**Hand-over after the visit to the gastroenterology laboratory**

They want a snake-like robot that crawls through the small intestine, looks at the lining, treats it and takes samples. Pushed endoscopes stop short there, because the gut loops and bunches up in front of them. The robots are for animal trials. Each makes one trip and is then thrown away. They need about 60 a year.

What they ask for:

- It travels 2 m into the gut under its own power, within 15 minutes.
- The gut is soft, wet, at body temperature and full of tight bends. It is up to 25 mm across, and the robot has to hold its place everywhere in it.
- At rest the body is at most 15 mm across and 120 mm long, without whatever trails behind it. It weighs at most 12 g.
- The head turns through a right angle in any direction.
- The head gives a live picture with its own light, and sprays a liquid drug.
- Their standard 1.8 mm flexible biopsy forceps must reach the head, bring back tissue samples, and be changed while the robot stays inside. Forceps tip and sample weigh up to 0.5 g.
- The forceps' passage is also used for flushing at up to 50 kPa and for suction at up to 20 kPa. None of that liquid may get into the rest of the robot.

A tether is acceptable. The bedside cabinet stands 3 m from the robot's furthest point and is a separate project, so tell that team what you need from it. Its electrical supply for the head is isolated, limited to 50 mA, and can be set to give 3.3 V at the head.

Safety matters most to them. If power fails, or someone hits the stop button, the robot must let go of the gut and go limp. It must then come out in one piece under a steady pull of 5 N. Everything that touches tissue has to suit short contact under ISO 10993.

**Design reasoning**

**What two metres of loose gut ask for**

Two metres in 15 minutes is 2.2 mm/s. The gut gives nothing firm to push against, so the robot must hold with one part while another moves. The load cases are:

- pushing the head forward
- bending to a right angle with a tool inside
- flushing at 50 kPa
- a 5 N pull on a dead robot

**Decisions**

1. **The power stays outside.** Three 6 x 25 mm gearmotors, one to stretch and two to steer, fill 0.7 cm³ each. At about 5.5 g/cm³ they weigh 12 g, the whole allowance, and they are rigid. Pull wires lose in the loops: at a friction of 0.15, two full turns multiply the pull by e^(0.15 x 12.6) = 6.6. Air pressure is indifferent to bends, and venting it makes the robot limp.

2. **It inches.** A tail anchor and a head anchor grip in turn, while a soft middle lengthens by 13 mm. Two strokes of 1 s and four balloon changes of 0.5 s make a 4 s cycle.

3. **One moulding stretches and steers.** The middle is 52 mm of Shore 10 A silicone with four chambers round a 6 mm bore.
   - Aramid hoops in 22 grooves stop it swelling. A helical thread would twist it.
   - A buried flat-wire coil keeps the bore open.
   - Air acts on the ring between hoops and bore: π/4 x (12.5² - 6²) = 94 mm², or 4.7 N at the working 50 kPa and 5.7 N at the 60 kPa relief valve.
   - I estimate 3.3 N of recoil at full stroke and 0.15 N of seal drag, which leaves at most 1.3 N at 50 kPa to push the head. As I expect the stroke itself to take about 45 kPa, I count on only the last 5 kPa, or 0.5 N.

4. **Steering uses the same chambers.** They lie on the diagonals, so two drive each way. Pressure times area gives only about 3 N mm from two chambers at 50 kPa. A filled chamber also crowds the rubber to the far side, so I rate the moment at 10 N mm. A right angle needs an estimated 8 N mm. This is the least certain figure in the design.

5. **The anchors are balloons under scales.** A bare balloon could swell to 25 mm, but it is smooth on mucus. I put a 0.5 mm silicone balloon under a sleeve of slit polyester film, whose fifty scales lie nearly flat when vented and rise as the lattice stretches.
   - The film is 0.025 mm thick. Over a 0.6 mm ligament, a 50° swing strains it by 0.025 x 0.87 / (2 x 0.6) = 1.8%.
   - The lattice shortens by 3 to 4 mm as it opens, so only the leading band is glued. On the way in, drag then closes the scales. On the way out it pushes the free band forward and can open them, so an elastic tie must hold that band back; its pull has to be worked out, and costs balloon pressure.
   - The price is reach: I expect less than 20 mm over the tips.

6. **The tool channel is a telescope.** A corrugated channel would stretch, but would catch the forceps' jaws. A smooth 2.6 x 2.2 mm polyurethane tube is glued in the head and slides through the tail into a wider tether channel. At full stroke 1.5 mm still overlaps. An O-ring, squeezed 15%, keeps flushing liquid out of the body. A collar on the tube ends the stroke both ways.

7. **No line slides in the tether.** The head's air line, spray line and camera lead are glued in both hubs. Between the hubs each makes five loops round the channel, 5.6 mm across in the 6 mm bore, which give 19 mm. The other five air lines end in the tail. The actuator's bore breathes through a vent into the jacket.

8. **The head looks out of a cup.** Camera, lamp windows, nozzle and channel mouth sit 3.2 mm behind the rim, which helps to keep the lining off the lens. Each lamp has its own well and glass window, and black epoxy round the camera keeps stray light off it. The forceps advance 9 mm before opening, which puts their pivot 1.5 mm beyond the rim.

9. **Cords carry the rescue pull.** A 0.5 mm aramid cord is knotted in the tail hub. The hub's shoulder catches the collar, and a 0.3 mm cord runs from there to the head. At 5 N the thinner cord sees 5 / 0.0707 = 71 MPa. It is tied 2 mm slack, so it is idle in the gait and taut at 15 mm, 4 mm before the lines run out.

**Making sixty**

- **Actuator, balloons, strain relief:** moulded silicone. The chambers run right through, so straight cores draw out; the hubs plug the ends.
- **Hubs, caps, collar, gland ring:** printed in biocompatible resin, which allows branching ducts without tooling. They stand on their axis, so the bores drain or the gland stays round.
- **Sleeves:** laser-cut flat, scale tips set out by 9°, then rolled warm and lapped.
- **Coil:** wound from flat stainless wire.
- **Board:** FR4, half a ring astride the channel.
- **Bought:** tubes, cords, thread, tapes, O-ring, camera, glass rods, nozzle, forceps.

**Building from the head backward**

1. Bind a balloon on each hub.
2. Knot the head cord ahead of the head hub's bulkhead. Fit board, camera, windows and nozzle to the nose cap, thread their lines through the hub, and glue the cap in.
3. Glue channel and lines into the head hub, and coil the lines in the open.
4. Thread on the actuator, then the tail hub with the tether's cord knotted in it; bond and whip both ends. Glue the lines and leak-test each.
5. Glue and knot the stop collar with the body at rest.
6. Glue tether channel and gland ring, with the seal between them, into the tail cap on the bench, then glue the cap on.
7. Draw on the jacket; glue and bind it.
8. Glue the cup's thin polyester liner on the nose cap. Slide both sleeves on dry, and wick glue under their leading bands.
9. Stretch on the strain relief, then feed in the forceps.

Nothing is serviced except the forceps, which draw out backward.

**What the cabinet must supply**

- Four metered air lines at 50 kPa, with relief at 60 kPa; both figures are to be confirmed with the loaded bend.
- Two balloon lines at 35 kPa, with relief at 40 kPa; both figures are to be confirmed with the recut sleeves and their ties.
- Valves that vent without power.
- A syringe port for the spray.
- An entry to the tether channel for forceps, flushing at up to 50 kPa and suction at up to 20 kPa.
- 3.3 V at the head and a clock, by a four-core lead that brings the picture back.
- A jacket end left open to air.

**Against the brief**

- **60 a year, one trip each:** met; no process needs a larger run.
- **15 mm across:** met as drawn, about 13.1 mm over scales and ribs, which leaves 1.9 mm for recut sleeves and ties.
- **120 mm long:** met as drawn, 106 mm at rest to the end of the strain relief, and 119 mm at full stroke. That leaves 14 mm at rest for the longer lands, or 7 mm each. Today's bands travel 3 to 4 mm; the recut sleeves' will travel further, and must be checked against it.
- **12 g:** met as drawn by estimate, 9 g. Longer lands, ties and recut sleeves with their balloons must stay within the other 3 g.
- **2 m in 15 minutes:** missed by estimate with the recut sleeves on today's lines, and to be tested on wider ones. Seal drag costs 0.15 / (3.3 / 13) = 0.6 mm a stride, so 12.4 mm in 4 s takes 11 minutes without slip. With scales 1.5 mm long, as now, which stand 1.2 mm proud at 50°, the recut lattice must open to 22.6 mm instead of 16. Round the 11 mm hub its balloon then takes (22.6² - 11²) / (16² - 11²) = 2.9 times the air, so 1.45 s for each change and 21 minutes in all: the balloons' lines must be wider in the tether. Each newton of drag on the tail costs another 4 mm, and beyond 1 to 2 N the head's anchor slips. At 1 N even a 4 s stride makes 16 minutes, so the drag must be measured too, also on the head against its 0.5 N, and the tail's must be cut by a slippery coat on the jacket if it comes near 1 N.
- **Hold everywhere up to 25 mm:** missed. The anchors hold an estimated 1 to 2 N where gut lies on them, but not where it stands open at 25 mm. Both sleeves must be recut, with balloons to match, to pass 25 mm over the tips; the cuts have to be worked out, and their press on narrower gut tested. They will take more air, and so more time a stride.
- **Tight bends, wet and warm:** to be tested at body temperature. The tail is stiff over 30.5 mm, and longer lands may add to it, so the tightest bend it passes has to be worked out with them.
- **Right angle any way:** to be tested. I expect 45 kPa, or the full 50 kPa with forceps in. The bend grows steeply above 40 kPa, so the cabinet must meter finely.
- **Picture, light, spray:** to be tested over the 3 m tether. Camera and lamps draw 8 + 2 x 10 = 28 mA of the 50 mA.
- **1.8 mm forceps, changed inside:** to be tested. It fits with 0.4 mm of play. A right angle over 46 mm has a 29 mm radius; 6 mm of stiff jaws and clevis need 6² / (8 x 29) = 0.16 mm of it. Pushed through the gut's loops, it meets the same kind of friction as the pull wires I rejected, and its jaws must ride over the edge at the tool channel's rear end, which needs a bevel inside that isn't in the model yet. It must also be over 3 m long; the laboratory has still to say whether theirs is.
- **0.5 g at the head:** missed by estimate at a right angle, where the gut doesn't carry it. It adds up to 0.005 N x 88 mm = 0.44 N mm at the rear of the stretched middle. The head's own weight adds several times that where the gut doesn't carry it. With forceps in, I expect the bend alone to take all 50 kPa, so nothing is left to lift either: a softer actuator or a higher working pressure has to be worked out, then tested with the bend.
- **Flushing and suction:** to be tested at the seal. Suction at 20 kPa is about half of what should flatten the channel. Heat and bending lower that limit, so the channel must be tested warm and bent.
- **3 m tether:** met in length. Whether the wider lines fill and vent a recut balloon in 0.5 s over 3 m is to be tested.
- **Limp without power, out at 5 N:** missed. On the way out drag can push the free bands forward and open the scales, and a band caught off its land would leave them up. The ties' pull and the lands' length have to be worked out. Venting is the cabinet's task; knots to be tested, and the pull on a vented robot with its ties fitted.
- **ISO 10993:** to be tested on finished robots.

One more weak spot: when fully open, the head sleeve's free band slides off its 2 mm land, as the tail's may at its longest travel, and must ride back over the chamfer. Test rings must prove that, and that the scales keep no set. A band that caught there would leave the scales up in a dead robot, so both lands must reach past the longest travel of the recut sleeves' bands, at some cost in length.

Recut sleeves, longer lands, ties, wider balloon lines, the tool channel's bevel, and a softer actuator or higher working pressure are not in the model that follows, and all six hold up its release.

design.py (build123d, millimetres) builds the pieces and their assembly, and ends with product, the parts list, where each made piece names the folder of its shop programs. Its other words: bodies: what moves as one, the first standing still; joins: how the copies of a body hold; joints: a tree, each at 0 in the pose drawn; after: joints that move first; flexible: thin and springy; stops: copies that meet at the end of a range; springs: their two ends; cables: drawn only; order: each copy with the way it comes from, and how far; show: about six seconds of the product at work; stands: false if it is held, hung or bolted down; mounted: what a wall, door or bench holds; comes_out: pulls right out; flexes: a piece that bends as the hinge; in_place: wound, tied or threaded where it sits; limbs: a latch, tab or flap that bends as part of its piece; yearly: how many are made in a year; spec: the ratings, loads, sizes and flows of such a product; turn: leaves its place by turning; drives: what moves each axis; tools: tool points with their payload. Part 1 of 2:

FILE: design.py
"""Soft kirigami enteroscope: two balloon anchors under scaled sleeves, and a four-chamber air actuator between them."""
import functools
import math

from build123d import *


# In each piece x runs along the body. The robot lies straight, as it is moulded and as it rests; only air or a curved passage bends it
BODY_LENGTH = 52
HEADING = -55

# Actuator: one moulding of Shore 10 A silicone, with a hoop of aramid thread in each groove and a whipping behind each collar
BODY_D = 12.7  # midway between crest and groove
COLLAR_D, COLLAR_LENGTH = 12.9, 1.6
RIBS, RIB_PITCH, RIB_HEIGHT, GROOVE_WIDTH = 23, 2, 0.4, 0.3
GROOVE_D = BODY_D - RIB_HEIGHT
BORE_D = 6
CHAMBERS = 4  # on the diagonals, so that two drive each way of yaw and pitch
CHAMBER_IN_R, CHAMBER_OUT_R, CHAMBER_CORNER_R, WEB = 3.7, 5.4, 0.5, 1
THREAD_D, BINDING_WIDTH, WHIPPING_SQUEEZE = 0.2, 1.2, 0.1
HOOP_R = GROOVE_D / 2 + THREAD_D / 4
COIL_WIDTH, COIL_THICKNESS, COIL_TURNS, COIL_PITCH = 0.3, 0.15, 42, 1.2  # flat catheter wire
COIL_COVER = 0.15  # of rubber, between wire and bore

# Kirigami sleeve: one unbroken lattice of staggered V cuts whose tips point round the girth, the way the balloon stretches it
SLEEVE_D, SLEEVE_LENGTH = 12.7, 20
FILM = 0.025  # so thin that a ligament bends through the scales' rise at 1.8 % strain and springs back
SCALES_ROUND, SCALES_ALONG, SCALE_WIDTH = 10, 3, 5.2
BAND = (SLEEVE_LENGTH - SCALES_ALONG * SCALE_WIDTH) / 2
CUT_SHARE, SLIT = 0.77, 0.15  # the cut's share of a diamond's side; it leaves a ligament of 0.6
SCALE_SET = 9  # degrees by which a tip is set out at its root; it stands 0.2 proud
LAP_LENGTH, LAP_WIDTH, SEAM_TAPE = 1.2, 3, 0.025  # of each of the seam's four tongues
SLEEVE_TURN = 29  # of the first row, from underneath
TAPE = 0.04
CUP_DEPTH = 3
LINER_WALL, LINER_SETBACK, LINER_SHOULDER = 0.1, 0.5, 0.2

# Hubs, and balloons of Shore 30 A, from the actuator's end face outward
STRETCH, WIDE_STRETCH, SEAL_STRETCH = 0.2, 0.3, 0.1  # by which silicone is smaller than what it grips
GLUE_GAP, RUNNING_GAP, WIDE_GAP = 0.2, 0.2, 0.3  # on a diameter
LEAD_IN, LEAST_WALL = 0.3, 0.6
BARB, BARB_LENGTH = 0.4, 1  # its height is on the diameter
HUB_LENGTH, HUB_BORE, BULKHEAD_X = 16, 4.9, 4
SPIGOT_D, SPIGOT_LENGTH = BORE_D + SEAL_STRETCH, 3
FLANGE_D, FLANGE_LENGTH = SLEEVE_D - WIDE_GAP, 2  # leaves 0.2 inside the sleeve's film and lap
SEAT_D, CUFF_LENGTH, WAIST_D = 11, 2, 10.8
BALLOON_WALL, BALLOON_SHOULDER, CUFF_SQUEEZE = 0.5, 0.6, 0.25
CUFF_D = SEAT_D - STRETCH + 2 * BALLOON_WALL
FEED_X, FEED_SEAT, FLUTE_LENGTH, FLUTE_WIDTH, FLUTE_DEPTH = 8, 1, 6, 1.2, 0.4
TIP_ROOM_D, TIP_ROOM_X, KEY_HEIGHT = 9, 9.5, 0.5

# Lines. Angles are seen from the front, from the robot's left over the top
LINE_D, LINE_BORE = 1, 0.7  # polyurethane tube
CORD_D, HEAD_CORD_D, CORD_NOTCH, KNOT_ROOM = 0.5, 0.3, 0.4, 1  # braided aramid, in the tether and from the stop collar to the head
SOCKET_D, DUCT_D = LINE_D + GLUE_GAP, LINE_BORE
CORD_ANGLE, VENT_ANGLE, LEAD_ANGLE, HEAD_FEED_ANGLE, TAIL_FEED_ANGLE, SPRAY_ANGLE = 0, 67.5, 90, 164, 196, 270
THROUGH_LINES = (LEAD_ANGLE, SPRAY_ANGLE)
HEAD_CORD_R, BORE_LINES_R, HUB_LINES_R, CHAMBER_LINES_R, OUTER_HOLES_R, TETHER_LINES_R = 1.5, 1.9, 3.3, 3.8, 4.2, 2.4
LINE_SEAT_X, RAMP_X = 0.5, 3
SLACK_TURNS, SLACK_EASE, SLACK_SWELL = 5, 6, 4
SLACK_R = (BORE_D - LINE_D) / 2 - RUNNING_GAP  # the loops clear the bore by the gap on each side

# Nose cap and tools
FLOOR_X = SLEEVE_LENGTH - CUP_DEPTH
DISH_D, DISH_DEPTH = 6.8, 0.2
FACE_X = FLOOR_X - DISH_DEPTH
CAMERA_SIDE, CAMERA_LENGTH, CAMERA_UP = 1.1, 2.2, 2.65
BOARD_X = FACE_X - CAMERA_LENGTH  # its front face
BOARD_D, BOARD_CHORD, BOARD_THICKNESS = 8.8, -0.6, 0.8
PADS_R, PAD_ANGLES, PAD_ROOM, PAD_ROOM_DEPTH = 3.5, (121, 106, 74, 59), 0.7, 1.3  # where the camera lead is soldered
LAMP_AT, LAMP_WELL, LAMP_WELL_DEPTH, WINDOW_D = (2.45, 1), (0.9, 1.7), 1, 1.2
CHANNEL_D, CHANNEL_BORE = 2.6, 2.2  # takes 1.8 mm endoscope tools
NOZZLE_DOWN, NOZZLE_LENGTH, NOZZLE_TAIL, NOZZLE_ORIFICE = 2.65, 3, 1.5, 0.3
FORCEPS_D, FORCEPS_LENGTH, CLEVIS_LENGTH, CLEVIS_GAP = 1.8, 11, 2.4, 0.9
JAW_LENGTH, JAW_NECK, JAW_WALL, JAW_PIN_D = 4, 1.2, 0.15, 0.4
JAW_X = FACE_X - JAW_LENGTH - 0.3

# Motion
STROKE, STEER, TWIST = 13, 90, 10
SCALE_RISE = 50
FORCEPS_FEED, JAW_OPENING = 9, 35

# Telescope in the tail
STOP_X = 5.5  # the shoulder that ends the stroke
STOP_D, STOP_BORE, STOP_LENGTH, LUG_D, LUG_R = 3.9, 2.7, 2.5, 2.2, 1.8
HOME_X = STOP_X + STROKE  # the collar's front face at rest
BOSS_D, BOSS_X = 10.4, 19
GLAND_X = HOME_X + STOP_LENGTH
SEAL_BORE, SEAL_CORD, SEAL_SQUEEZE, SEAL_ROOM = 2.5, 1, 0.15, 1.3  # O-ring 2.5 x 1
GLAND_D = CHANNEL_D + 2 * (SEAL_CORD - SEAL_SQUEEZE)
GLAND_BOSS_D, GLAND_FLANGE, GLAND_SPIGOT, GLAND_FLOOR = GLAND_D + 2 * LEAST_WALL, 0.6, 0.9, 0.7
SEAL_X = GLAND_X + GLAND_FLANGE + GLAND_SPIGOT
SEAT_X, SEAT_LENGTH = SEAL_X + SEAL_ROOM + GLAND_FLOOR, 3  # of the tether channel
CHANNEL_END = SEAT_X + STROKE + 1.5  # it never leaves the tether channel

# Tail cap, strain relief and tether
BOOT_X, BOOT_COLLAR_D = SLEEVE_LENGTH + 0.5, 10
JACKET_X, REAR_X = 23, SEAT_X + SEAT_LENGTH
NIPPLE_D, CAP_BORE, CAP_ROOM_D = 9, 7.8, 9.4
SPOKE, SPOKE_ANGLES = 0.8, (22.5, 112.5, 247.5, 337.5)  # between the lines
JACKET_D, JACKET_BORE, JACKET_BINDING_WIDTH = 7, 6.2, 2.4
FLARE_WALL, NECK_X = 0.3, REAR_X + 4
BOOT_GRIP, BOOT_WALL = 2.5, 0.7
FAIRING_D, FAIRING_LAND = 12.9, 0.5
TETHER_CHANNEL_D, TETHER_CHANNEL_BORE = 3.6, CHANNEL_D + WIDE_GAP
TETHER_END = CHANNEL_END + 1

HALF_LENGTH = BODY_LENGTH / 2
FREE_LENGTH = BODY_LENGTH - 2 * SPIGOT_LENGTH
COIL_R, COIL_X = (BORE_D + COIL_THICKNESS) / 2 + COIL_COVER, -COIL_TURNS * COIL_PITCH / 2
PORT_R = (CHAMBER_IN_R + CHAMBER_OUT_R) / 2
CHAMBER_ANGLES = [(k + 0.5) * 360 / CHAMBERS for k in range(CHAMBERS)]
GROOVES = [(k - RIBS / 2) * RIB_PITCH for k in range(RIBS + 1)]
FILM_R = (SLEEVE_D - FILM) / 2
CURL_R = FILM_R - (FILM + SEAM_TAPE) / 2  # the second half turn is tighter, and brings the film's end in under its start
ROWS = 2 * SCALES_ROUND
ROW_PITCH = math.pi * (FILM_R + CURL_R) / ROWS  # half a diamond
SCALE_LENGTH = CUT_SHARE * ROW_PITCH
LINER_X = HUB_LENGTH + LINER_SHOULDER
AXIS_HEIGHT = 6.55  # it lies on its ribs


def polar(r, angle):
    return r * math.cos(math.radians(angle)), r * math.sin(math.radians(angle))


def from_behind(angle):
    """The tail's pieces face backward, which mirrors the angles of its lines."""
    return 180 - angle


def outline(*points):
    """Half of a round piece's section, as (x, diameter)."""
    with BuildSketch() as section:
        with BuildLine():
            Polyline([(x, d / 2) for x, d in points], close=True)
        make_face()
    return section.sketch


def tube(d, bore, length):
    with BuildPart() as piece:
        with BuildSketch(Plane.YZ):
            Circle(d / 2)
            if bore:
                Circle(bore / 2, mode=Mode.SUBTRACT)
        extrude(amount=length)
    return piece.part


def actuator_skin():
    """The outside of the actuator: a collar at each end, and round ribs between flat grooves."""
    floor, crest, shoulder = GROOVE_D / 2, GROOVE_D / 2 + RIB_HEIGHT, HALF_LENGTH - COLLAR_LENGTH
    with BuildPart() as skin:
        with BuildSketch():
            with BuildLine():
                for start, end in zip(GROOVES, GROOVES[1:]):
                    ThreePointArc((start + GROOVE_WIDTH / 2, floor), ((start + end) / 2, crest), (end - GROOVE_WIDTH / 2, floor))
                for x in GROOVES[1:-1]:
                    Line((x - GROOVE_WIDTH / 2, floor), (x + GROOVE_WIDTH / 2, floor))
                collar = [(GROOVES[-1] - GROOVE_WIDTH / 2, floor), (shoulder, floor), (shoulder + LEAD_IN, COLLAR_D / 2), (HALF_LENGTH, COLLAR_D / 2), (HALF_LENGTH, 0)]
                Polyline(*collar, *[(-x, r) for x, r in reversed(collar)])
            make_face()
        revolve(axis=Axis.X)
    return skin.part


def chamber_section(over=0):
    with BuildSketch() as section:
        Circle(CHAMBER_OUT_R + over)
        Circle(CHAMBER_IN_R - over, mode=Mode.SUBTRACT)
        for angle in (0, 90):
            Rectangle(BODY_D, WEB - 2 * over, rotation=angle, mode=Mode.SUBTRACT)
        fillet(section.vertices(), CHAMBER_CORNER_R + over)
    return section.sketch


def bore_and_chambers(length=BODY_LENGTH):
    with BuildPart() as hollows:
        with BuildSketch(Plane.YZ.offset(-HALF_LENGTH)):
            Circle(BORE_D / 2)
            add(chamber_section())
        extrude(amount=length)
    return hollows.part


def make_actuator():
    """Bore and chambers run right through; the hubs' bungs shut the chambers. The coil is moulded into the inner wall."""
    with BuildPart() as actuator:
        add(actuator_skin())
        add(bore_and_chambers(), mode=Mode.SUBTRACT)
        add(Pos(COIL_X, 0, 0) * make_bore_coil(), mode=Mode.SUBTRACT)
    return actuator.part


def make_whipping():
    """Six close turns of thread that bind an end of the actuator onto the bungs, drawn as one ring"""
    bore = GROOVE_D - 2 * WHIPPING_SQUEEZE
    return tube(bore + 2 * THREAD_D, bore, BINDING_WIDTH)


def make_bore_coil():
    """Open turns of flat wire that keep the chambers from closing the bore. It is buried in the rubber, and both its ends lie over the spigots, where nothing flexes"""
    with BuildPart() as coil:
        with BuildLine() as turn:
            Helix(COIL_PITCH, COIL_TURNS * COIL_PITCH, COIL_R, direction=(1, 0, 0))
        with BuildSketch(Plane(turn.line @ 0, x_dir=(0, 0, 1), z_dir=turn.line % 0)):
            Rectangle(COIL_THICKNESS, COIL_WIDTH)
        sweep(is_frenet=True)
    return coil.part


def tips():
    """Each cut's tip as (x, row). Rows count from the seam; a tip on a band has only one leg and raises no scale."""
    return [(BAND + k * SCALE_WIDTH / 2, row) for row in range(ROWS) for k in range(2 * SCALES_ALONG + 1) if (k + row) % 2 == 0]


def leg_sides(x):
    return [side for side in (-1, 1) if abs(x + side * SCALE_WIDTH / 2 - SLEEVE_LENGTH / 2) < SLEEVE_LENGTH / 2 - BAND / 2]


def scales():
    return [(x, row) for x, row in tips() if len(leg_sides(x)) == 2]


def root(x, row):
    """The middle of a scale's root on the film's inner face, with z outward and the tip toward -y. Row 0 lies at -z."""
    past_half = row * ROW_PITCH - math.pi * FILM_R
    r = CURL_R if past_half > 0 else FILM_R
    return Pos(x, 0, FILM_R - r) * Rot(math.degrees(past_half / r), 0, 0) * Pos(0, 0, r - FILM / 2)


def laps():
    """Where the seam's tongues lie along the sleeve: one under each diamond of row 0, and one under each band and its half diamond."""
    return [x for x, row in tips() if row == 0]


def tongues():
    spans = [(x - LAP_WIDTH / 2, x + LAP_WIDTH / 2) for x in laps()]
    return [(0, spans[0][1]), *spans[1:-1], (spans[-1][0], SLEEVE_LENGTH)]


def film_arc(r, start, end, thickness=FILM):
    """A stretch of the film's section, between two angles from underneath. Each half turn touches the other at the top."""
    with BuildSketch() as section:
        with BuildLine():
            faces = [ThreePointArc(*[Vector(0, FILM_R - r) + polar(r + side * thickness / 2, angle - 90) for angle in (start, (start + end) / 2, end)]) for side in (-1, 1)]
            for tip in (0, 1):
                Line(faces[0] @ tip, faces[1] @ tip)
        make_face()
    return section.sketch


def legs(sides, length):
    with BuildSketch() as cut:
        for side in sides:
            end = Vector(side * CUT_SHARE * SCALE_WIDTH / 2, 0)
            SlotCenterPoint((end + Vector(0, -length)) / 2, end, SLIT)
    return cut.sketch


def triangle(length):
    with BuildSketch() as shape:
        Polygon((-CUT_SHARE * SCALE_WIDTH / 2, 0), (0, -length), (CUT_SHARE * SCALE_WIDTH / 2, 0), align=None)
    return shape.sketch


def scale_tip(chord):
    """A tip has the sleeve's curve, and is set out about its root."""
    with BuildPart() as tip:
        with BuildSketch(Plane.YZ):
            with BuildLine():
                inner = JernArc((0, 0), polar(1, 180 - SCALE_SET), SLEEVE_D / 2 - FILM, 360 / ROWS)
                outer = JernArc((0, FILM), polar(1, 180 - SCALE_SET), SLEEVE_D / 2 - FILM, 360 / ROWS)
                for end in (0, 1):
                    Line(inner @ end, outer @ end)
            make_face()
        extrude(amount=SCALE_WIDTH / 2, both=True)
        with BuildSketch():
            add(triangle(chord))
            add(legs((-1, 1), chord), mode=Mode.SUBTRACT)
        extrude(amount=0.5, both=True, mode=Mode.INTERSECT)
    return tip.part


def make_kirigami_sleeve():
    """The seam follows the last row's cuts and is lapped behind the middles of the first row's diamonds, so that every ligament is whole and single.
    Only the band that leads is glued: the gut's drag then shuts the lattice. As the lattice opens it shortens, and the trailing band slides up by 3 to 4."""
    chord = FILM_R * math.sin(SCALE_LENGTH / FILM_R)
    tongue_root = 360 - math.degrees((ROW_PITCH - SCALE_LENGTH / 4) / CURL_R)
    with BuildPart() as sleeve:
        with BuildSketch(Plane.YZ):
            add(film_arc(FILM_R, -math.degrees(LAP_LENGTH / FILM_R), 180))
            add(film_arc(CURL_R, 180, tongue_root))
        extrude(amount=SLEEVE_LENGTH)
        for start, end in tongues():
            with BuildSketch(Plane.YZ.offset(start)):
                add(film_arc(CURL_R, tongue_root, 360))
            extrude(amount=end - start)
        for sides in ([-1], [1], [-1, 1]):
            with BuildSketch(*[Plane(root(x, row)) for x, row in tips() if leg_sides(x) == sides]):
                add(legs(sides, chord))
                if len(sides) == 2:
                    add(triangle(chord))
            extrude(amount=0.5, both=True, mode=Mode.SUBTRACT)
        tip = scale_tip(chord)
        add([root(x, row) * tip for x, row in scales()])
    return sleeve.part


def make_band_tape():
    """A turn of tape, lapped on itself, closes each plain band to a hoop."""
    return tube(SLEEVE_D + 2 * TAPE, SLEEVE_D, BAND - SLIT)


def make_seam_tape():
    """Hot-melt on both faces. It seals a tongue of the seam to the diamond over it."""
    with BuildPart() as tape:
        with BuildSketch(Plane.YZ):
            with Locations((0, CURL_R - FILM_R)):
                add(film_arc(CURL_R, -math.degrees(LAP_LENGTH / FILM_R), 0, SEAM_TAPE))
        extrude(amount=LAP_WIDTH / 2, both=True)
    return tape.part


def make_cup_liner():
    """The wall of the head's cup. It stands on the nose cap's shoulder and carries the sleeve's leading band, whose last half millimetre stays soft."""
    return tube(FLANGE_D, FLANGE_D - 2 * LINER_WALL, SLEEVE_LENGTH - LINER_SETBACK - LINER_X)


def balloon_skin():
    start, end = FLANGE_LENGTH, HUB_LENGTH
    return [(start, CUFF_D), (start + CUFF_LENGTH, CUFF_D), (start + CUFF_LENGTH + BALLOON_SHOULDER, FLANGE_D),
            (end - CUFF_LENGTH - BALLOON_SHOULDER, FLANGE_D), (end - CUFF_LENGTH, CUFF_D), (end, CUFF_D)]


def make_balloon():
    skin = balloon_skin()
    with BuildPart() as balloon:
        revolve(outline(*skin, *[(x, d - 2 * BALLOON_WALL) for x, d in reversed(skin)]), Axis.X)
    return balloon.part


def make_cuff_binding():
    """Six close turns of thread, drawn as one ring"""
    bore = SEAT_D + 2 * BALLOON_WALL * (1 - CUFF_SQUEEZE)
    return tube(bore + 2 * THREAD_D, bore, BINDING_WIDTH)


@functools.cache
def spool():
    """What both hubs share: a flange, two cuff seats with a bead behind each, a spigot for the actuator's bore, and four bungs that clock it and shut its chambers."""
    guide, ramp = CHANNEL_D + RUNNING_GAP, (SEAT_D + BARB - WAIST_D) / 2
    seat = [(0, SEAT_D), (CUFF_LENGTH, SEAT_D), (CUFF_LENGTH + BALLOON_SHOULDER, SEAT_D + BARB), (CUFF_LENGTH + BALLOON_SHOULDER + ramp, WAIST_D)]
    with BuildPart() as hub:
        with BuildSketch(Plane.YZ):
            add(chamber_section(SEAL_STRETCH))
        extrude(amount=-SPIGOT_LENGTH)
        chamfer(hub.edges().group_by(Axis.X)[0], LEAD_IN)
        revolve(outline((BULKHEAD_X + LEAD_IN, guide), (BULKHEAD_X, guide + LEAD_IN), (BULKHEAD_X, HUB_BORE), (-SPIGOT_LENGTH, HUB_BORE),
                        (-SPIGOT_LENGTH, SPIGOT_D - LEAD_IN), (2 * LEAD_IN - SPIGOT_LENGTH, SPIGOT_D), (0, SPIGOT_D),
                        (0, FLANGE_D), (FLANGE_LENGTH - LEAD_IN, FLANGE_D), (FLANGE_LENGTH, FLANGE_D - 2 * LEAD_IN), *[(FLANGE_LENGTH + x, d) for x, d in seat],
                        *[(HUB_LENGTH - x, d) for x, d in reversed(seat)], (HUB_LENGTH, guide)), Axis.X)
    return hub.part


def line_way(angle, end, r=HUB_LINES_R, hole=SOCKET_D, room=SOCKET_D + GLUE_GAP):
    """A ramp that leads a line out of the bore, and the hole in which it is glued."""
    top = 2 * r + hole + GLUE_GAP
    with BuildPart() as way:
        with BuildSketch(Plane(Rot(angle, 0, 0))):
            add(outline((0, 0), (0, HUB_BORE - LEAD_IN), (RAMP_X, top), (BULKHEAD_X, top), (BULKHEAD_X, 0)))
        extrude(amount=room / 2, both=True)
        with BuildSketch(Plane.YZ.offset(BULKHEAD_X)):
            with Locations(polar(r, angle)):
                Circle(hole / 2)
        extrude(amount=end - BULKHEAD_X)
    return way.part


def cord_notch(angle):
    """The head cord's way beside the tool channel, too narrow for its knots."""
    with BuildSketch() as notch:
        SlotCenterPoint(polar(HEAD_CORD_R / 2, angle), polar(HEAD_CORD_R, angle), CORD_NOTCH)
    return notch.sketch


def keyhole(gap=0):
    """The outline of the stop collar with its lug, and of the bore in which it runs."""
    with BuildSketch() as section:
        Circle((STOP_D + gap) / 2)
        SlotCenterPoint(polar(LUG_R / 2, from_behind(CORD_ANGLE)), polar(LUG_R, from_behind(CORD_ANGLE)), LUG_D + gap)
    return section.sketch


def keyed_round(d, flat):
    """A circle with a flat underneath, which clocks a cap to the chambers."""
    with BuildSketch() as section:
        Circle(d / 2)
        with Locations((0, flat - d / 2)):
            Rectangle(d, d, align=(Align.CENTER, Align.MAX), mode=Mode.SUBTRACT)
    return section.sketch


def balloon_feed(angle):
    """From the shoulder on which a balloon's line stops, outward into a flute that the vented balloon can't shut."""
    with BuildPart() as feed:
        with BuildSketch(Plane.YZ.offset(FEED_X)):
            with Locations(polar(HUB_LINES_R, angle)):
                Circle(DUCT_D / 2)
        extrude(amount=FEED_SEAT, both=True)
        floor = Plane((FEED_X, *polar(WAIST_D / 2 - FLUTE_DEPTH, angle)), x_dir=(1, 0, 0), z_dir=(0, *polar(1, angle)))
        with BuildSketch(floor):
            Circle(LINE_D / 2)
        extrude(amount=HUB_LINES_R + FLUTE_DEPTH - WAIST_D / 2 - LINE_D / 2)
        with BuildSketch(floor.shift_origin(floor.origin + Vector(FEED_SEAT, 0, 0))):
            SlotOverall(FLUTE_LENGTH, FLUTE_WIDTH)
        extrude(amount=2 * FLUTE_DEPTH)
    return feed.part


def chamber_line(angle, x):
    """A chamber's line runs straight through the tail hub, on a slight slant."""
    return Vector(x, *polar(PORT_R + (CHAMBER_LINES_R - PORT_R) * (x + SPIGOT_LENGTH) / (BOSS_X + SPIGOT_LENGTH), angle))


def make_tail_hub():
    """Its bore is the dry telescope in which the stop collar runs; nothing is glued in it. Every line is glued at the rear face, beside its open end."""
    with BuildPart() as hub:
        add(spool())
        with BuildSketch(Plane.YZ.offset(HUB_LENGTH)):
            add(keyed_round(BOSS_D, KEY_HEIGHT))
        extrude(amount=BOSS_X - HUB_LENGTH)
        chamfer(hub.faces().sort_by(Axis.X)[-1].edges(), LEAD_IN)
        with BuildSketch(Plane.YZ.offset(STOP_X)):
            add(keyhole(WIDE_GAP))
        extrude(amount=BOSS_X - STOP_X, mode=Mode.SUBTRACT)
        revolve(outline((BOSS_X - LEAD_IN, 0), (BOSS_X - LEAD_IN, STOP_D), (BOSS_X, STOP_D + WIDE_GAP + LEAD_IN), (BOSS_X, 0)), Axis.X, mode=Mode.SUBTRACT)
        with BuildSketch(Plane.YZ.offset(BULKHEAD_X)):
            add(cord_notch(from_behind(CORD_ANGLE)))
        extrude(amount=STOP_X - BULKHEAD_X, mode=Mode.SUBTRACT)
        # Each chamber's line stops on a shoulder, behind a short duct through its bung
        for angle in CHAMBER_ANGLES:
            seat = chamber_line(angle, LINE_SEAT_X)
            for d, end in ((SOCKET_D, BOSS_X + 1), (DUCT_D, -SPIGOT_LENGTH - 1)):
                run = chamber_line(angle, end) - seat
                with BuildSketch(Plane(seat, z_dir=run)):
                    Circle(d / 2)
                extrude(amount=run.length, mode=Mode.SUBTRACT)
        for angle in (*THROUGH_LINES, HEAD_FEED_ANGLE):
            add(line_way(from_behind(angle), BOSS_X), mode=Mode.SUBTRACT)
        # The tether's cord is knotted in its ramp. The vent stays open, and lets the actuator's bore breathe through the jacket
        add(line_way(from_behind(CORD_ANGLE), BOSS_X, OUTER_HOLES_R, CORD_D + GLUE_GAP), mode=Mode.SUBTRACT)
        add(line_way(from_behind(VENT_ANGLE), BOSS_X, OUTER_HOLES_R, DUCT_D, DUCT_D + GLUE_GAP), mode=Mode.SUBTRACT)
        with BuildSketch(Plane.YZ.offset(FEED_X + FEED_SEAT)):
            with Locations(polar(HUB_LINES_R, from_behind(TAIL_FEED_ANGLE))):
                Circle(SOCKET_D / 2)
        extrude(amount=BOSS_X - FEED_X - FEED_SEAT, mode=Mode.SUBTRACT)
        add(balloon_feed(from_behind(TAIL_FEED_ANGLE)), mode=Mode.SUBTRACT)
    return hub.part


def nipple():
    """The barbed spigot on which the jacket is bound."""
    barb_x = REAR_X - BARB_LENGTH
    return [(JACKET_X, NIPPLE_D), (barb_x - LEAD_IN, NIPPLE_D), (barb_x, NIPPLE_D + BARB), (REAR_X, NIPPLE_D)]


def make_tail_cap():
    """Outside: a hard land for the sleeve's sliding band, a barbed collar for the strain relief and a barbed spigot for the jacket.
    Inside, on four spokes between the lines: the seal's gland, and behind its floor the tether channel's own seat."""
    barb_x, boss_x, seat, floor_x = JACKET_X - BARB_LENGTH, GLAND_X + GLAND_FLANGE, TETHER_CHANNEL_D + GLUE_GAP, SEAL_X + SEAL_ROOM
    with BuildPart() as cap:
        revolve(outline((HUB_LENGTH, 0), (HUB_LENGTH, FLANGE_D - 2 * LEAD_IN), (HUB_LENGTH + LEAD_IN, FLANGE_D), (BOOT_X - LEAD_IN, FLANGE_D), (BOOT_X, FLANGE_D - LEAD_IN),
                        (BOOT_X, BOOT_COLLAR_D), (barb_x, BOOT_COLLAR_D), (barb_x, BOOT_COLLAR_D + BARB), (JACKET_X, BOOT_COLLAR_D - LEAD_IN), *nipple(),
                        (REAR_X, CAP_BORE), (SEAL_X, CAP_BORE), (BOSS_X, CAP_ROOM_D), (BOSS_X, 0)), Axis.X)
        with BuildSketch(Plane.YZ.offset(HUB_LENGTH)):
            add(keyed_round(BOSS_D + GLUE_GAP, KEY_HEIGHT))
        extrude(amount=BOSS_X - HUB_LENGTH, mode=Mode.SUBTRACT)
        with BuildSketch(Plane.YZ.offset(boss_x)):
            for angle in SPOKE_ANGLES:
                Rectangle((NIPPLE_D - LEAD_IN) / 2, SPOKE, rotation=from_behind(angle), align=(Align.MIN, Align.CENTER))
        extrude(amount=SEAT_X - boss_x)
        revolve(outline((boss_x, 0), (boss_x, GLAND_BOSS_D), (SEAT_X, GLAND_BOSS_D), (REAR_X, seat + 2 * LEAST_WALL + LEAD_IN), (REAR_X, 0)), Axis.X)
        revolve(outline((boss_x, 0), (boss_x, GLAND_D + LEAD_IN), (boss_x + LEAD_IN, GLAND_D), (floor_x, GLAND_D), (floor_x, TETHER_CHANNEL_BORE), (SEAT_X, TETHER_CHANNEL_BORE),
                        (SEAT_X, seat), (REAR_X - LEAD_IN, seat), (REAR_X, seat + LEAD_IN), (REAR_X, 0)), Axis.X, mode=Mode.SUBTRACT)
    return cap.part


def make_channel_seal():
    """Soft and greased. It keeps what is in the working channel out of the body, under flushing and under suction, and drags with about 0.15 N."""
    with BuildPart() as seal:
        Torus((SEAL_BORE + SEAL_CORD) / 2, SEAL_CORD / 2)
    return seal.part


def make_gland_ring():
    """It shuts the seal in, and its face is the stop collar's rest."""
    spigot, length = GLAND_D - GLUE_GAP / 2, GLAND_FLANGE + GLAND_SPIGOT
    with BuildPart() as ring:
        revolve(outline((0, TETHER_CHANNEL_BORE + LEAD_IN), (0, GLAND_BOSS_D), (GLAND_FLANGE, GLAND_BOSS_D), (GLAND_FLANGE, spigot), (length, spigot),
                        (length, TETHER_CHANNEL_BORE), (LEAD_IN, TETHER_CHANNEL_BORE)), Axis.X)
    return ring.part


def make_head_hub():
    """The tool channel and every line are glued through its bulkhead, which takes their pull and seals the board's room from behind. The head cord's knot bears on its front."""
    with BuildPart() as hub:
        add(spool())
        chamfer(hub.faces().sort_by(Axis.X)[-1].outer_wire().edges(), LEAD_IN)
        with BuildSketch(Plane.YZ.offset(TIP_ROOM_X)):
            add(keyed_round(TIP_ROOM_D, KEY_HEIGHT))
        extrude(amount=HUB_LENGTH, mode=Mode.SUBTRACT)
        with BuildSketch(Plane.YZ.offset(BULKHEAD_X)):
            add(cord_notch(CORD_ANGLE))
        extrude(amount=TIP_ROOM_X - BULKHEAD_X, mode=Mode.SUBTRACT)
        for angle in THROUGH_LINES:
            add(line_way(angle, TIP_ROOM_X), mode=Mode.SUBTRACT)
        add(line_way(HEAD_FEED_ANGLE, FEED_X - FEED_SEAT), mode=Mode.SUBTRACT)
        add(balloon_feed(HEAD_FEED_ANGLE), mode=Mode.SUBTRACT)
    return hub.part


LAMPS = [(side * LAMP_AT[0], LAMP_AT[1]) for side in (-1, 1)]


def make_nose_cap():
    """The pale floor of the head's cup. Each lamp has a well and a window of its own, walled off from the camera."""
    back, land = Plane.YZ.offset(BOARD_X), FLANGE_D - 2 * LINER_WALL - GLUE_GAP / 2
    with BuildPart() as cap:
        with BuildSketch(back):
            add(keyed_round(TIP_ROOM_D - GLUE_GAP, KEY_HEIGHT))
        extrude(amount=HUB_LENGTH - BOARD_X)
        # The cup's liner is glued on the rim, against a shoulder
        revolve(outline((HUB_LENGTH, 0), (HUB_LENGTH, FLANGE_D), (LINER_X, FLANGE_D), (LINER_X, land), (FLOOR_X - LEAD_IN / 2, land), (FLOOR_X, land - LEAD_IN),
                        (FLOOR_X, DISH_D), (FACE_X, DISH_D), (FACE_X, 0)), Axis.X)
        with BuildSketch(back):
            with Locations(LAMPS):
                Rectangle(*LAMP_WELL)
        extrude(amount=LAMP_WELL_DEPTH, mode=Mode.SUBTRACT)
        with BuildSketch(back):
            with Locations([polar(PADS_R, angle) for angle in PAD_ANGLES]):
                Circle(PAD_ROOM / 2)
        extrude(amount=PAD_ROOM_DEPTH, mode=Mode.SUBTRACT)
        with BuildSketch(back):
            Circle((CHANNEL_D + GLUE_GAP) / 2)
        extrude(amount=HUB_LENGTH - BOARD_X, mode=Mode.SUBTRACT)
        # Mouths of lamps, camera, tool channel and nozzle
        with BuildSketch(back.offset(LAMP_WELL_DEPTH)):
            with Locations(LAMPS):
                Circle((WINDOW_D + GLUE_GAP / 2) / 2)
        extrude(amount=CAMERA_LENGTH, mode=Mode.SUBTRACT)
        with BuildSketch(back):
            with Locations((0, CAMERA_UP)):
                Rectangle(CAMERA_SIDE + GLUE_GAP / 2, CAMERA_SIDE + GLUE_GAP / 2)
            Circle(CHANNEL_BORE / 2)
            with Locations((0, -NOZZLE_DOWN)):
                Circle(SOCKET_D / 2)
        extrude(amount=CAMERA_LENGTH, mode=Mode.SUBTRACT)
    return cap.part


def make_lamp_window():
    """A short glass rod that carries the light from its lamp to the face."""
    return tube(WINDOW_D, 0, CAMERA_LENGTH - LAMP_WELL_DEPTH)


def make_camera_board():
    """Half a ring, astride the tool channel."""
    with BuildPart() as board:
        with BuildSketch() as section:
            Circle(BOARD_D / 2)
            with Locations((0, BOARD_CHORD)):
                Rectangle(2 * BOARD_D, BOARD_D, align=(Align.CENTER, Align.MAX), mode=Mode.SUBTRACT)
            with Locations((0, -BOARD_D / 2)):
                SlotCenterToCenter(BOARD_D, CHANNEL_D + GLUE_GAP, rotation=90, mode=Mode.SUBTRACT)
            fillet(section.vertices().group_by(Axis.Y)[0], LEAD_IN)
        extrude(amount=BOARD_THICKNESS)
    return board.part


def make_camera():
    with BuildPart() as camera:
        with BuildSketch(Plane.YZ):
            Rectangle(CAMERA_SIDE, CAMERA_SIDE)
        extrude(amount=CAMERA_LENGTH)
        with BuildSketch(Plane.YZ.offset(CAMERA_LENGTH)):
            Circle(0.3 * CAMERA_SIDE)
        extrude(amount=-0.1, mode=Mode.SUBTRACT)
    return camera.part


def make_spray_nozzle():
    """Its face is at x = 0; the feed tube is stretched over its tail and glued."""
    rear, tail_d = -NOZZLE_LENGTH - NOZZLE_TAIL, LINE_BORE + SEAL_STRETCH
    with BuildPart() as nozzle:
        revolve(outline((0, NOZZLE_ORIFICE), (0, LINE_D), (-NOZZLE_LENGTH, LINE_D), (-NOZZLE_LENGTH, tail_d), (rear, tail_d), (rear, NOZZLE_ORIFICE)), Axis.X)
    return nozzle.part


def make_tool_channel():
    """Glued in the head, it bends with the actuator, and slides through tail hub and seal in the tether channel."""
    return tube(CHANNEL_D, CHANNEL_BORE, CHANNEL_END + BODY_LENGTH + HUB_LENGTH)


def make_stop_collar():
    """Glued on the tool channel, where its coat is stripped. The head cord's knot is potted in the lug, and draws the collar straight against the hub's shoulder."""
    with BuildPart() as collar:
        with BuildSketch(Plane.YZ):
            add(keyhole())
            Circle(STOP_BORE / 2, mode=Mode.SUBTRACT)
            add(cord_notch(from_behind(CORD_ANGLE)), mode=Mode.SUBTRACT)
        extrude(amount=STOP_LENGTH)
        chamfer(collar.faces().sort_by(Axis.X)[0].outer_wire().edges(), LEAD_IN / 2)
        with BuildSketch(Plane.YZ.offset(STOP_LENGTH)):
            SlotCenterPoint(polar(LUG_R / 2, from_behind(CORD_ANGLE)), polar(LUG_R, from_behind(CORD_ANGLE)), KNOT_ROOM)
        extrude(amount=-KNOT_ROOM, mode=Mode.SUBTRACT)
    return collar.part


def make_forceps_shaft():
    """The clevis, with the jaws' pin at the origin, and only the last of the coil sheath that runs back to the handle"""
    nose = FORCEPS_D / 4
    with BuildPart() as shaft:
        with BuildSketch(Plane.YZ.offset(nose)):
            Circle(FORCEPS_D / 2)
        extrude(amount=-FORCEPS_LENGTH - nose)
        with BuildSketch(Plane.YZ.offset(nose)):
            Rectangle(CLEVIS_GAP, FORCEPS_D)
        extrude(amount=-CLEVIS_LENGTH, mode=Mode.SUBTRACT)
        with BuildSketch(Plane.XZ):
            Circle(JAW_PIN_D / 2)
        extrude(amount=CLEVIS_GAP / 2, both=True)
    return shaft.part


def make_forceps_jaw():
    """The upper cup, on a tang that fills one side of the clevis."""
    r, play = FORCEPS_D / 2, 0.03
    with BuildPart() as jaw:
        with BuildSketch():
            with Locations(((JAW_NECK + JAW_LENGTH) / 2, 0)):
                SlotOverall(JAW_LENGTH - JAW_NECK, 2 * r)
                SlotOverall(JAW_LENGTH - JAW_NECK - 2 * JAW_WALL, 2 * (r - JAW_WALL), mode=Mode.SUBTRACT)
            split(bisect_by=Plane.XZ, keep=Keep.BOTTOM)
        revolve(axis=Axis.X, revolution_arc=180)
        with BuildSketch(Plane.XZ.offset(play)):
            Circle(JAW_PIN_D)
            with BuildLine():
                Polyline((0, 0), (JAW_NECK + JAW_WALL, 0), (JAW_NECK + 2 * JAW_WALL, JAW_PIN_D), (0, JAW_PIN_D), close=True)
            make_face()
            Circle(JAW_PIN_D / 2 + play / 2, mode=Mode.SUBTRACT)
        extrude(amount=CLEVIS_GAP / 2 - 2 * play)
    return jaw.part


def boot_bore():
    wide, narrow = BOOT_COLLAR_D - WIDE_STRETCH, JACKET_D - STRETCH
    return [(BOOT_X, wide), (REAR_X, wide), (NECK_X, narrow), (NECK_X + BOOT_GRIP, narrow)]


def boot_skin():
    waist, neck = BOOT_COLLAR_D - WIDE_STRETCH + 2 * BOOT_WALL, JACKET_D - STRETCH + 2 * BOOT_WALL
    return [(BOOT_X, FAIRING_D), (BOOT_X + FAIRING_LAND, FAIRING_D), (REAR_X, waist), (NECK_X + BOOT_GRIP / 2, neck), (NECK_X + BOOT_GRIP, neck - BOOT_WALL / 2)]


def make_strain_relief():
    """Shore 30 A. It lies wholly behind the sleeve, and carries none of the tether's pull. Its cone, a little wider than the sleeve's rim, leads the robot in when it is drawn out."""
    with BuildPart() as boot:
        revolve(outline(*boot_bore(), *reversed(boot_skin())), Axis.X)
    return boot.part


def make_tether_channel():
    """The working channel's way through the tether. Only its start is drawn"""
    return tube(TETHER_CHANNEL_D, TETHER_CHANNEL_BORE, TETHER_END - SEAT_X)


def make_tether_jacket():
    """Its end is flared warm and pushed over the barb to the shoulder. Only its start is drawn; it runs on for 3 m to the control box"""
    with BuildPart() as jacket:
        revolve(outline(*nipple(), (NECK_X, JACKET_BORE), (TETHER_END, JACKET_BORE), (TETHER_END, JACKET_D), (NECK_X, JACKET_D),
                        *[(x, d + 2 * FLARE_WALL) for x, d in reversed(nipple())]), Axis.X)
    return jacket.part


def make_jacket_binding():
    """Twelve close turns of thread ahead of the barb, drawn as one ring"""
    bore = NIPPLE_D + 2 * FLARE_WALL - WHIPPING_SQUEEZE
    return tube(bore + 2 * THREAD_D, bore, JACKET_BINDING_WIDTH)

# Where the sections lie. HEAD and TAIL have x pointing away from the actuator.
WAIST = Pos(0, 0, AXIS_HEIGHT) * Rot(0, 0, HEADING)
HEAD = WAIST * Pos(HALF_LENGTH, 0, 0)
TAIL = WAIST * Pos(-HALF_LENGTH, 0, 0) * Rot(0, 0, 180)
SLEEVES = [end * Rot(SLEEVE_TURN, 0, 0) for end in (TAIL, HEAD)]
CHANNEL = TAIL * Pos(CHANNEL_END, 0, 0) * Rot(0, 0, 180)
JAWS = HEAD * Pos(JAW_X, 0, 0)
BANDS = [0, SLEEVE_LENGTH - BAND + SLIT]
BINDINGS = [x - BINDING_WIDTH / 2 for x in (FLANGE_LENGTH + CUFF_LENGTH / 2, HUB_LENGTH - CUFF_LENGTH / 2)]

if __name__ == "__main__":
    sleeve, band, patch, balloon = make_kirigami_sleeve(), make_band_tape(), make_seam_tape(), make_balloon()
    binding, whipping, window, jaw = make_cuff_binding(), make_whipping(), make_lamp_window(), make_forceps_jaw()
    assembly = Compound(children=[
        TAIL * make_tail_hub(),  # Tail hub-1
        HEAD * make_head_hub(),  # Head hub-1
        *[end * balloon for end in (TAIL, HEAD)],  # Balloon
        *[end * Pos(x, 0, 0) * binding for end in (TAIL, HEAD) for x in BINDINGS],  # Cuff binding
        *[place * sleeve for place in SLEEVES],  # Kirigami sleeve
        *[place * Pos(x, 0, 0) * band for place in SLEEVES for x in BANDS],  # Band tape
        *[place * Pos(x, 0, 0) * patch for place in SLEEVES for x in laps()],  # Seam tape
        HEAD * Pos(LINER_X, 0, 0) * make_cup_liner(),  # Cup liner-1
        TAIL * make_tail_cap(),  # Tail cap-1
        TAIL * Pos(SEAL_X + SEAL_ROOM / 2, 0, 0) * Rot(0, 90, 0) * make_channel_seal(),  # Channel seal-1
        TAIL * Pos(GLAND_X, 0, 0) * make_gland_ring(),  # Gland ring-1
        TAIL * make_strain_relief(),  # Strain relief-1
        TAIL * Pos(SEAT_X, 0, 0) * make_tether_channel(),  # Tether channel-1
        TAIL * make_tether_jacket(),  # Tether jacket-1
        TAIL * Pos(JACKET_X + 2 * LEAD_IN, 0, 0) * make_jacket_binding(),  # Jacket binding-1
        WAIST * make_actuator(),  # Actuator-1
        WAIST * Pos(COIL_X, 0, 0) * make_bore_coil(),  # Bore coil-1
        *[end * Pos(GROOVES[-1] - HALF_LENGTH, 0, 0) * whipping for end in (TAIL, HEAD)],  # Whipping
        CHANNEL * make_tool_channel(),  # Tool channel-1
        TAIL * Pos(HOME_X, 0, 0) * make_stop_collar(),  # Stop collar-1
        HEAD * make_nose_cap(),  # Nose cap-1
        HEAD * Plane.YZ.offset(BOARD_X - BOARD_THICKNESS).location * make_camera_board(),  # Camera board-1
        HEAD * Pos(BOARD_X, 0, CAMERA_UP) * make_camera(),  # Camera-1
        *[HEAD * Pos(BOARD_X + LAMP_WELL_DEPTH, *lamp) * window for lamp in LAMPS],  # Lamp window
        HEAD * Pos(FACE_X, 0, -NOZZLE_DOWN) * make_spray_nozzle(),  # Spray nozzle-1
        JAWS * make_forceps_shaft(),  # Forceps shaft-1
        JAWS * jaw,  # Forceps jaw-1
        JAWS * Rot(180, 0, 0) * jaw,  # Forceps jaw-2
    ])


def spot(place, x=0, y=0, z=0):
    return list((place * Pos(x, y, z)).position)


def way(place, x=0, y=0, z=0):
    return list((place * Pos(x, y, z)).position - place.position)


def copies(name, *numbers):
    return [f"{name}-{n}" for n in numbers]


def anchor(name, sleeve, place):
    limbs, half = [], CUT_SHARE * SCALE_WIDTH / 2
    for x, row in scales():
        if row % (ROWS // 4) == 0:
            corners = [spot(root(x, row), -half, 0, FILM / 2), spot(root(x, row), half, -SCALE_LENGTH, LEAD_IN)]
            limbs.append({"name": f"{name} {len(limbs) + 1}", "of": sleeve, "box": [[min(v) for v in zip(*corners)], [max(v) for v in zip(*corners)]],
                          "at": spot(place * root(x, row), z=FILM / 2), "axis": way(place * root(x, row), -1), "range": [0, SCALE_RISE]})
    return limbs


def raised(limbs, angle):
    return {limb["name"]: angle for limb in limbs}


def in_tail(angle, *stations, r=HUB_LINES_R):
    return [["tail", spot(TAIL, x, *polar(r, from_behind(angle))), FORWARD] for x in stations]


def from_tether(angle):
    """A line's way through the jacket, from its cut end, and between the tail cap's spokes."""
    return in_tail(angle, TETHER_END, NECK_X, r=TETHER_LINES_R) + in_tail(angle, REAR_X, SEAL_X)


def to_chamber(angle):
    ends = [chamber_line(from_behind(angle), x) for x in (BOSS_X, LINE_SEAT_X)]
    return from_tether(angle) + [["tail", spot(TAIL, *end), way(TAIL, *(ends[1] - ends[0]).normalized())] for end in ends]


def on_slack(angle, s):
    """A point of a line's coil round the tool channel, s from the rear spigot. At each end it winds up over SLACK_EASE and widens over SLACK_SWELL, in bends of three diameters."""
    def eased(run):
        return run * run / (2 * SLACK_EASE) if run < SLACK_EASE else run - SLACK_EASE / 2
    near = min(s, FREE_LENGTH - s)
    turn = 360 * SLACK_TURNS * eased(near) / (FREE_LENGTH - SLACK_EASE)
    swell = (1 - math.cos(math.pi * min(near / SLACK_SWELL, 1))) / 2
    return Vector(s - FREE_LENGTH / 2, *polar(BORE_LINES_R + (SLACK_R - BORE_LINES_R) * swell, angle + (turn if s < FREE_LENGTH / 2 else -turn)))


def to_head(angle, end):
    """A line's way from the tether through the tail hub, round the tool channel and into the head hub as far as end."""
    coil = [["tail" if s < FREE_LENGTH / 2 else "head", spot(WAIST, *on_slack(angle, s)), way(WAIST, *(on_slack(angle, s + 0.01) - on_slack(angle, s - 0.01)).normalized())]
            for s in range(FREE_LENGTH + 1)]
    return [*from_tether(angle), *in_tail(angle, BOSS_X, BULKHEAD_X), *in_tail(angle, 0, r=BORE_LINES_R), *coil,
            *[["head", spot(HEAD, x, *polar(at, angle)), FORWARD] for x, at in ((0, BORE_LINES_R), (BULKHEAD_X, HUB_LINES_R), (end, HUB_LINES_R))]]


def head_cord():
    """Straight along the tool channel, inside the lines' loops, from the knot in the stop collar to the knot ahead of the head hub's bulkhead."""
    stations = (("middle", -HALF_LENGTH - GLAND_X + KNOT_ROOM), ("middle", -FREE_LENGTH / 4), ("head", FREE_LENGTH / 4), ("head", HALF_LENGTH + TIP_ROOM_X))
    return [[body, spot(WAIST, x, *polar(HEAD_CORD_R, CORD_ANGLE)), FORWARD] for body, x in stations]


def hoop(x):
    return [["tail" if x < 0 else "head", spot(WAIST, x, *polar(HOOP_R, angle)), way(WAIST, 0, *polar(1, angle + 90))] for angle in range(0, 361, 45)]


# Shut in between hoops and coil, the rubber keeps its volume, so the air pushes on the whole ring between them.
# 0.45 bar in all chambers gives the stroke, against 3.3 N of recoil and the seal's 0.15 N.
# A filled chamber swells sideways and crowds the rubber over to the far side, so the moment grows faster than the pressure: 3 N mm at 0.3 bar, 5.5 at 0.4 and 12 at 0.5.
# A right angle takes 8 N mm with channel and lines, and comes at about 0.45 bar in one chamber or two; with the forceps in, at 0.5 bar.
RATED_BAR, PEAK_BAR = 0.5, 0.6  # working, and at the relief valve
RING_AREA = math.pi / 4 * ((GROOVE_D + THREAD_D) ** 2 - BORE_D ** 2)
PUSH = [round(RING_AREA * bar / 10, 1) for bar in (RATED_BAR, PEAK_BAR)]  # N
MOMENT = [0.010, 0.012]  # N m
# At 0.35 bar a balloon opens its lattice to 16 across and the tips to about 20; the lattice then holds it.
# It has a relief valve of its own, below the 0.45 bar that it bears bare.
BALLOON_PEAK_BAR = 0.4
FLUSH_BAR = 0.5  # in the working channel; suction is held to 0.2 bar, half of what would flatten the tool channel
GREEN, BEIGE, PALE, THREAD = "#7fd9c8 plastic", "#d8cdc2 rubber", "#bcd9d6 plastic", "#c4b29c plastic"
FORWARD, BACK = way(HEAD, 1), way(TAIL, 1)
TAIL_ANCHOR, HEAD_ANCHOR = anchor("tail scale", "Kirigami sleeve-1", SLEEVES[0]), anchor("head scale", "Kirigami sleeve-2", SLEEVES[1])
FLUTE_R = WAIST_D / 2 - FLUTE_DEPTH / 4

product = {
    "name": "Soft kirigami enteroscope",
    "yearly": 60,
    "pieces": {
        "Actuator": {"folder": "actuator", "material": "silicone", "finish": BEIGE},
        "Bore coil": {"folder": "bore_coil", "material": "stainless steel 304", "finish": "stainless steel"},
        "Whipping": {"bought": "aramid thread 0.2 mm, whipping", "material": "aramid thread", "finish": THREAD, "grams": 0.01},
        "Tail hub": {"folder": "tail_hub", "material": "resin", "finish": PALE},
        "Head hub": {"folder": "head_hub", "material": "resin", "finish": PALE},
        "Balloon": {"folder": "balloon", "material": "silicone", "finish": "#d5e6e0 rubber"},
        "Cuff binding": {"bought": "aramid thread 0.2 mm, whipping", "material": "aramid thread", "finish": THREAD, "grams": 0.01},
        "Kirigami sleeve": {"folder": "kirigami_sleeve", "material": "PET", "finish": GREEN, "flexible": True},
        "Band tape": {"bought": "polyester tape 2 mm wide", "material": "PET", "finish": GREEN, "grams": 0.005, "flexible": True},
        "Seam tape": {"bought": "polyester heat-seal splicing tape 3 mm wide, coated on both faces", "material": "PET", "finish": GREEN, "grams": 0.0001, "flexible": True},
        "Cup liner": {"bought": "thin-wall polyester tube 12.4 x 12.2, green", "material": "PET", "finish": GREEN, "grams": 0.02},
        "Nose cap": {"folder": "nose_cap", "material": "resin", "finish": PALE},
        "Camera board": {"folder": "camera_board", "material": "FR4", "finish": "white plastic"},
        "Camera": {"bought": "chip camera 1.1 x 1.1 x 2.2 with cover glass, 400 x 400 pixels, 3.3 V 25 mW", "material": "glass", "finish": "grey plastic", "grams": 0.01},
        "Lamp window": {"bought": "polished glass rod 1.2 x 1.2", "material": "glass", "finish": "clear", "grams": 0.003},
        "Spray nozzle": {"bought": "catheter spray nozzle 1 mm, orifice 0.3", "material": "stainless steel 316", "finish": "stainless steel", "grams": 0.02},
        "Tool channel": {"bought": "polyurethane catheter tube 2.6 x 2.2, Shore 85 A, with a slippery coat", "material": "TPU", "finish": "white plastic", "grams": 0.19},
        "Stop collar": {"folder": "stop_collar", "material": "resin", "finish": PALE},
        "Tail cap": {"folder": "tail_cap", "material": "resin", "finish": PALE},
        "Channel seal": {"bought": "ORING 2.5x1", "material": "silicone", "finish": "red rubber"},  # Shore 40 A
        "Gland ring": {"folder": "gland_ring", "material": "resin", "finish": PALE},
        "Forceps shaft": {"bought": "biopsy forceps 1.8 mm, oval cups", "material": "stainless steel 304", "finish": "stainless steel", "grams": 0.12},
        "Forceps jaw": {"bought": "biopsy forceps 1.8 mm, oval cups", "material": "stainless steel 420", "finish": "stainless steel", "grams": 0.01},
        "Strain relief": {"folder": "strain_relief", "material": "silicone", "finish": "#d5e6e0 rubber"},
        "Tether channel": {"bought": "polyurethane catheter tube 3.6 x 2.9, with a slippery bore", "material": "TPU", "finish": "white plastic", "grams": 0.07},
        "Tether jacket": {"bought": "polyurethane tube 7 x 6.2", "material": "TPU", "finish": "#d9dde8 plastic", "grams": 0.17},
        "Jacket binding": {"bought": "aramid thread 0.2 mm, whipping", "material": "aramid thread", "finish": THREAD, "grams": 0.02},
    },
    "bodies": {
        "tail": ["Tail hub-1", "Actuator-1", "Bore coil-1"],
        "middle": ["Tool channel-1", "Stop collar-1"],
        "head": ["Head hub-1", "Whipping-2", "Balloon-2", *copies("Cuff binding", 3, 4), "Kirigami sleeve-2", *copies("Band tape", 3, 4), *copies("Seam tape", 5, 6, 7, 8),
                 "Cup liner-1", "Nose cap-1", "Camera board-1", "Camera-1", *copies("Lamp window", 1, 2), "Spray nozzle-1"],
        "forceps": ["Forceps shaft-1"],
        "upper jaw": ["Forceps jaw-1"],
        "lower jaw": ["Forceps jaw-2"],
    },
    "joins": [
        # Each end of the actuator is stretched over spigot and bungs, which squeeze its walls by a fifth, and is bonded there with RTV on primer and whipped behind its collar
        ["Tail hub-1", "Actuator-1", "press"],
        ["Head hub-1", "Actuator-1", "press"],
        ["Actuator-1", "Bore coil-1", "overmould"],
        *[[f"Balloon-{n}", hub, "press"] for n, hub in ((1, "Tail hub-1"), (2, "Head hub-1"))],
        *[[f"Cuff binding-{n}", f"Balloon-{(n + 1) // 2}", "tie"] for n in (1, 2, 3, 4)],
        # Each sleeve is towed by its leading band: the tail's on the hub's flange, the head's on the cup's liner
        ["Kirigami sleeve-1", "Tail hub-1", "glue"],
        ["Kirigami sleeve-2", "Cup liner-1", "glue"],
        ["Cup liner-1", "Nose cap-1", "glue"],
        *[[f"Band tape-{n}", f"Kirigami sleeve-{(n + 1) // 2}", "glue"] for n in range(1, 5)],
        *[[f"Seam tape-{n}", f"Kirigami sleeve-{(n + 3) // 4}", "glue"] for n in range(1, 9)],
        # Every mouth of the nose cap is filled all round with epoxy; that round the camera is black, and keeps stray light off it
        *[[piece, "Nose cap-1", "glue"] for piece in ("Head hub-1", "Camera-1", *copies("Lamp window", 1, 2), "Spray nozzle-1", "Tool channel-1", "Camera board-1")],
        ["Camera-1", "Camera board-1", "solder"],
        ["Tool channel-1", "Head hub-1", "glue"],
        ["Stop collar-1", "Tool channel-1", "glue"],
        *[[piece, "Tail cap-1", "glue"] for piece in ("Tail hub-1", "Gland ring-1", "Tether channel-1", "Tether jacket-1")],
        ["Jacket binding-1", "Tether jacket-1", "tie"],
        # The strain relief is stretched over its barb dry. RTV is then injected under its rear lip only, far from the sleeve
        ["Strain relief-1", "Tail cap-1", "press"],
        ["Tether jacket-1", "Strain relief-1", "press"],
    ],
    "joints": [
        # The actuator stretches while the tool channel slides forward through its seal
        {"name": "extend", "type": "slide", "on": "tail", "moves": "middle", "at": spot(TAIL, STOP_X), "axis": FORWARD, "range": [0, STROKE]},
        {"name": "steer", "type": "ball", "on": "middle", "moves": "head", "at": spot(WAIST), "axis": FORWARD,
         "range": {"tilt": [-STEER, STEER], "lean": [-STEER, STEER], "turn": [-TWIST, TWIST]}, "flexes": "Tool channel-1"},
        # The forceps is fed in only for a biopsy, is opened from its handle, and is drawn out backward through the tether
        {"name": "forceps", "type": "slide", "on": "head", "moves": "forceps", "at": spot(JAWS), "axis": FORWARD, "range": [0, FORCEPS_FEED], "comes_out": True},
        *[{"name": jaw, "type": "hinge", "on": "forceps", "moves": jaw, "at": spot(JAWS), "axis": way(JAWS, y=side), "range": [0, JAW_OPENING],
           "after": {"forceps": FORCEPS_FEED}} for jaw, side in (("upper jaw", -1), ("lower jaw", 1))],
    ],
    "stops": [
        {"joint": "extend", "at": 0, "between": ["Stop collar-1", "Gland ring-1"]},
        {"joint": "extend", "at": STROKE, "between": ["Stop collar-1", "Tail hub-1"]},
    ],
    # Between its bungs the rubber, with the coil in it, is the spring that draws the tail up and straightens the body
    "springs": [{"copy": piece, "from": ["tail", spot(TAIL, -SPIGOT_LENGTH)], "to": ["head", spot(HEAD, -SPIGOT_LENGTH)]} for piece in ("Actuator-1", "Bore coil-1")],
    "limbs": TAIL_ANCHOR + HEAD_ANCHOR,
    "drives": [
        # The same four chambers, each with its own valves, drive all three axes
        {"joint": "extend", "by": ["Tail hub-1", "Actuator-1"], "rated": PUSH[0], "peak": PUSH[1], "speed": 13},
        {"joint": "steer.tilt", "by": ["Actuator-1", "Head hub-1"], "rated": MOMENT[0], "peak": MOMENT[1], "speed": 60, "with": "steer.lean"},
        {"joint": "steer.lean", "by": ["Actuator-1", "Head hub-1"], "rated": MOMENT[0], "peak": MOMENT[1], "speed": 60, "with": "steer.tilt"},
        # Each anchor is driven too, by its balloon through a line and valves of its own. It fills in half a second, and holds 1 to 2 N where the gut lies on it
    ],
    "tools": [{"on": "Nose cap-1", "at": spot(HEAD, FLOOR_X), "payload_kg": 0.0005}],
    # The control box, which is left out, feeds everything through the tether, which ends there in one keyed plug:
    #   air, by a fill and a vent valve with a pressure sensor for each line: four chambers to 0.6 bar (first four lines), two balloons to 0.4 bar (next two);
    #   a syringe, on a Luer taper of its own: the spray nozzle (blue line); the forceps' handle: its coil sheath and pull wire, inside the channels;
    #   an isolated supply, limited to 50 mA and set to give 3.3 V at the board behind the lead's 8 ohms: camera (8 mA) and two lamps (10 mA each),
    #   with clock and video, by the four-core lead (black) to J1 of the camera board.
    #   Its stop button cuts pump and valves, and all six air lines vent; the aramid cords, which carry no current, then draw the limp robot out.
    #   The room inside the jacket is open there: it vents the actuator's bore, and takes the leak test.
    # No line slides in the tether. The lines to the head are glued in both hubs and heat-set into five loose turns round the tool channel, which give 19 mm.
    # A pull goes from the tether's cord into the tail hub, from its shoulder into the stop collar, and by the straight head cord into the head hub: knots and faces bear it, and no glue, tube or line.
    # The head cord travels with the collar. It is tied 2 longer than it is drawn, so that it hinders no bend and bears nothing in the gait, and is taut 4 before the lines close
    "cables": [
        *[{"d": LINE_D, "finish": f"{colour} plastic", "through": to_chamber(angle)} for angle, colour in zip(CHAMBER_ANGLES, ("red", "orange", "yellow", "brown"))],
        {"d": LINE_D, "finish": "grey plastic", "through": from_tether(TAIL_FEED_ANGLE) + in_tail(TAIL_FEED_ANGLE, BOSS_X, FEED_X + FEED_SEAT)},
        {"d": LINE_D, "finish": "green plastic", "through": to_head(HEAD_FEED_ANGLE, FEED_X - FEED_SEAT)},
        {"d": LINE_D, "finish": "#9fc3e8 plastic", "through": to_head(SPRAY_ANGLE, TIP_ROOM_X) + [["head", spot(HEAD, FACE_X - NOZZLE_LENGTH - NOZZLE_TAIL, 0, -NOZZLE_DOWN), FORWARD]]},
        {"d": LINE_D, "finish": "black rubber", "through": to_head(LEAD_ANGLE, TIP_ROOM_X) + [["head", spot(HEAD, BOARD_X - BOARD_THICKNESS, 0, PADS_R), FORWARD]]},
        {"d": CORD_D, "finish": THREAD, "through": from_tether(CORD_ANGLE) + in_tail(CORD_ANGLE, BOSS_X, BULKHEAD_X, r=OUTER_HOLES_R)},
        {"d": HEAD_CORD_D, "finish": THREAD, "through": head_cord()},
        # A cord of aramid thread is knotted round the actuator in each groove, and fixed with RTV. Such hoops keep it from swelling and, unlike a helix, don't twist it
        *[{"d": THREAD_D, "finish": THREAD, "through": hoop(x)} for x in GROOVES[1:-1]],
    ],
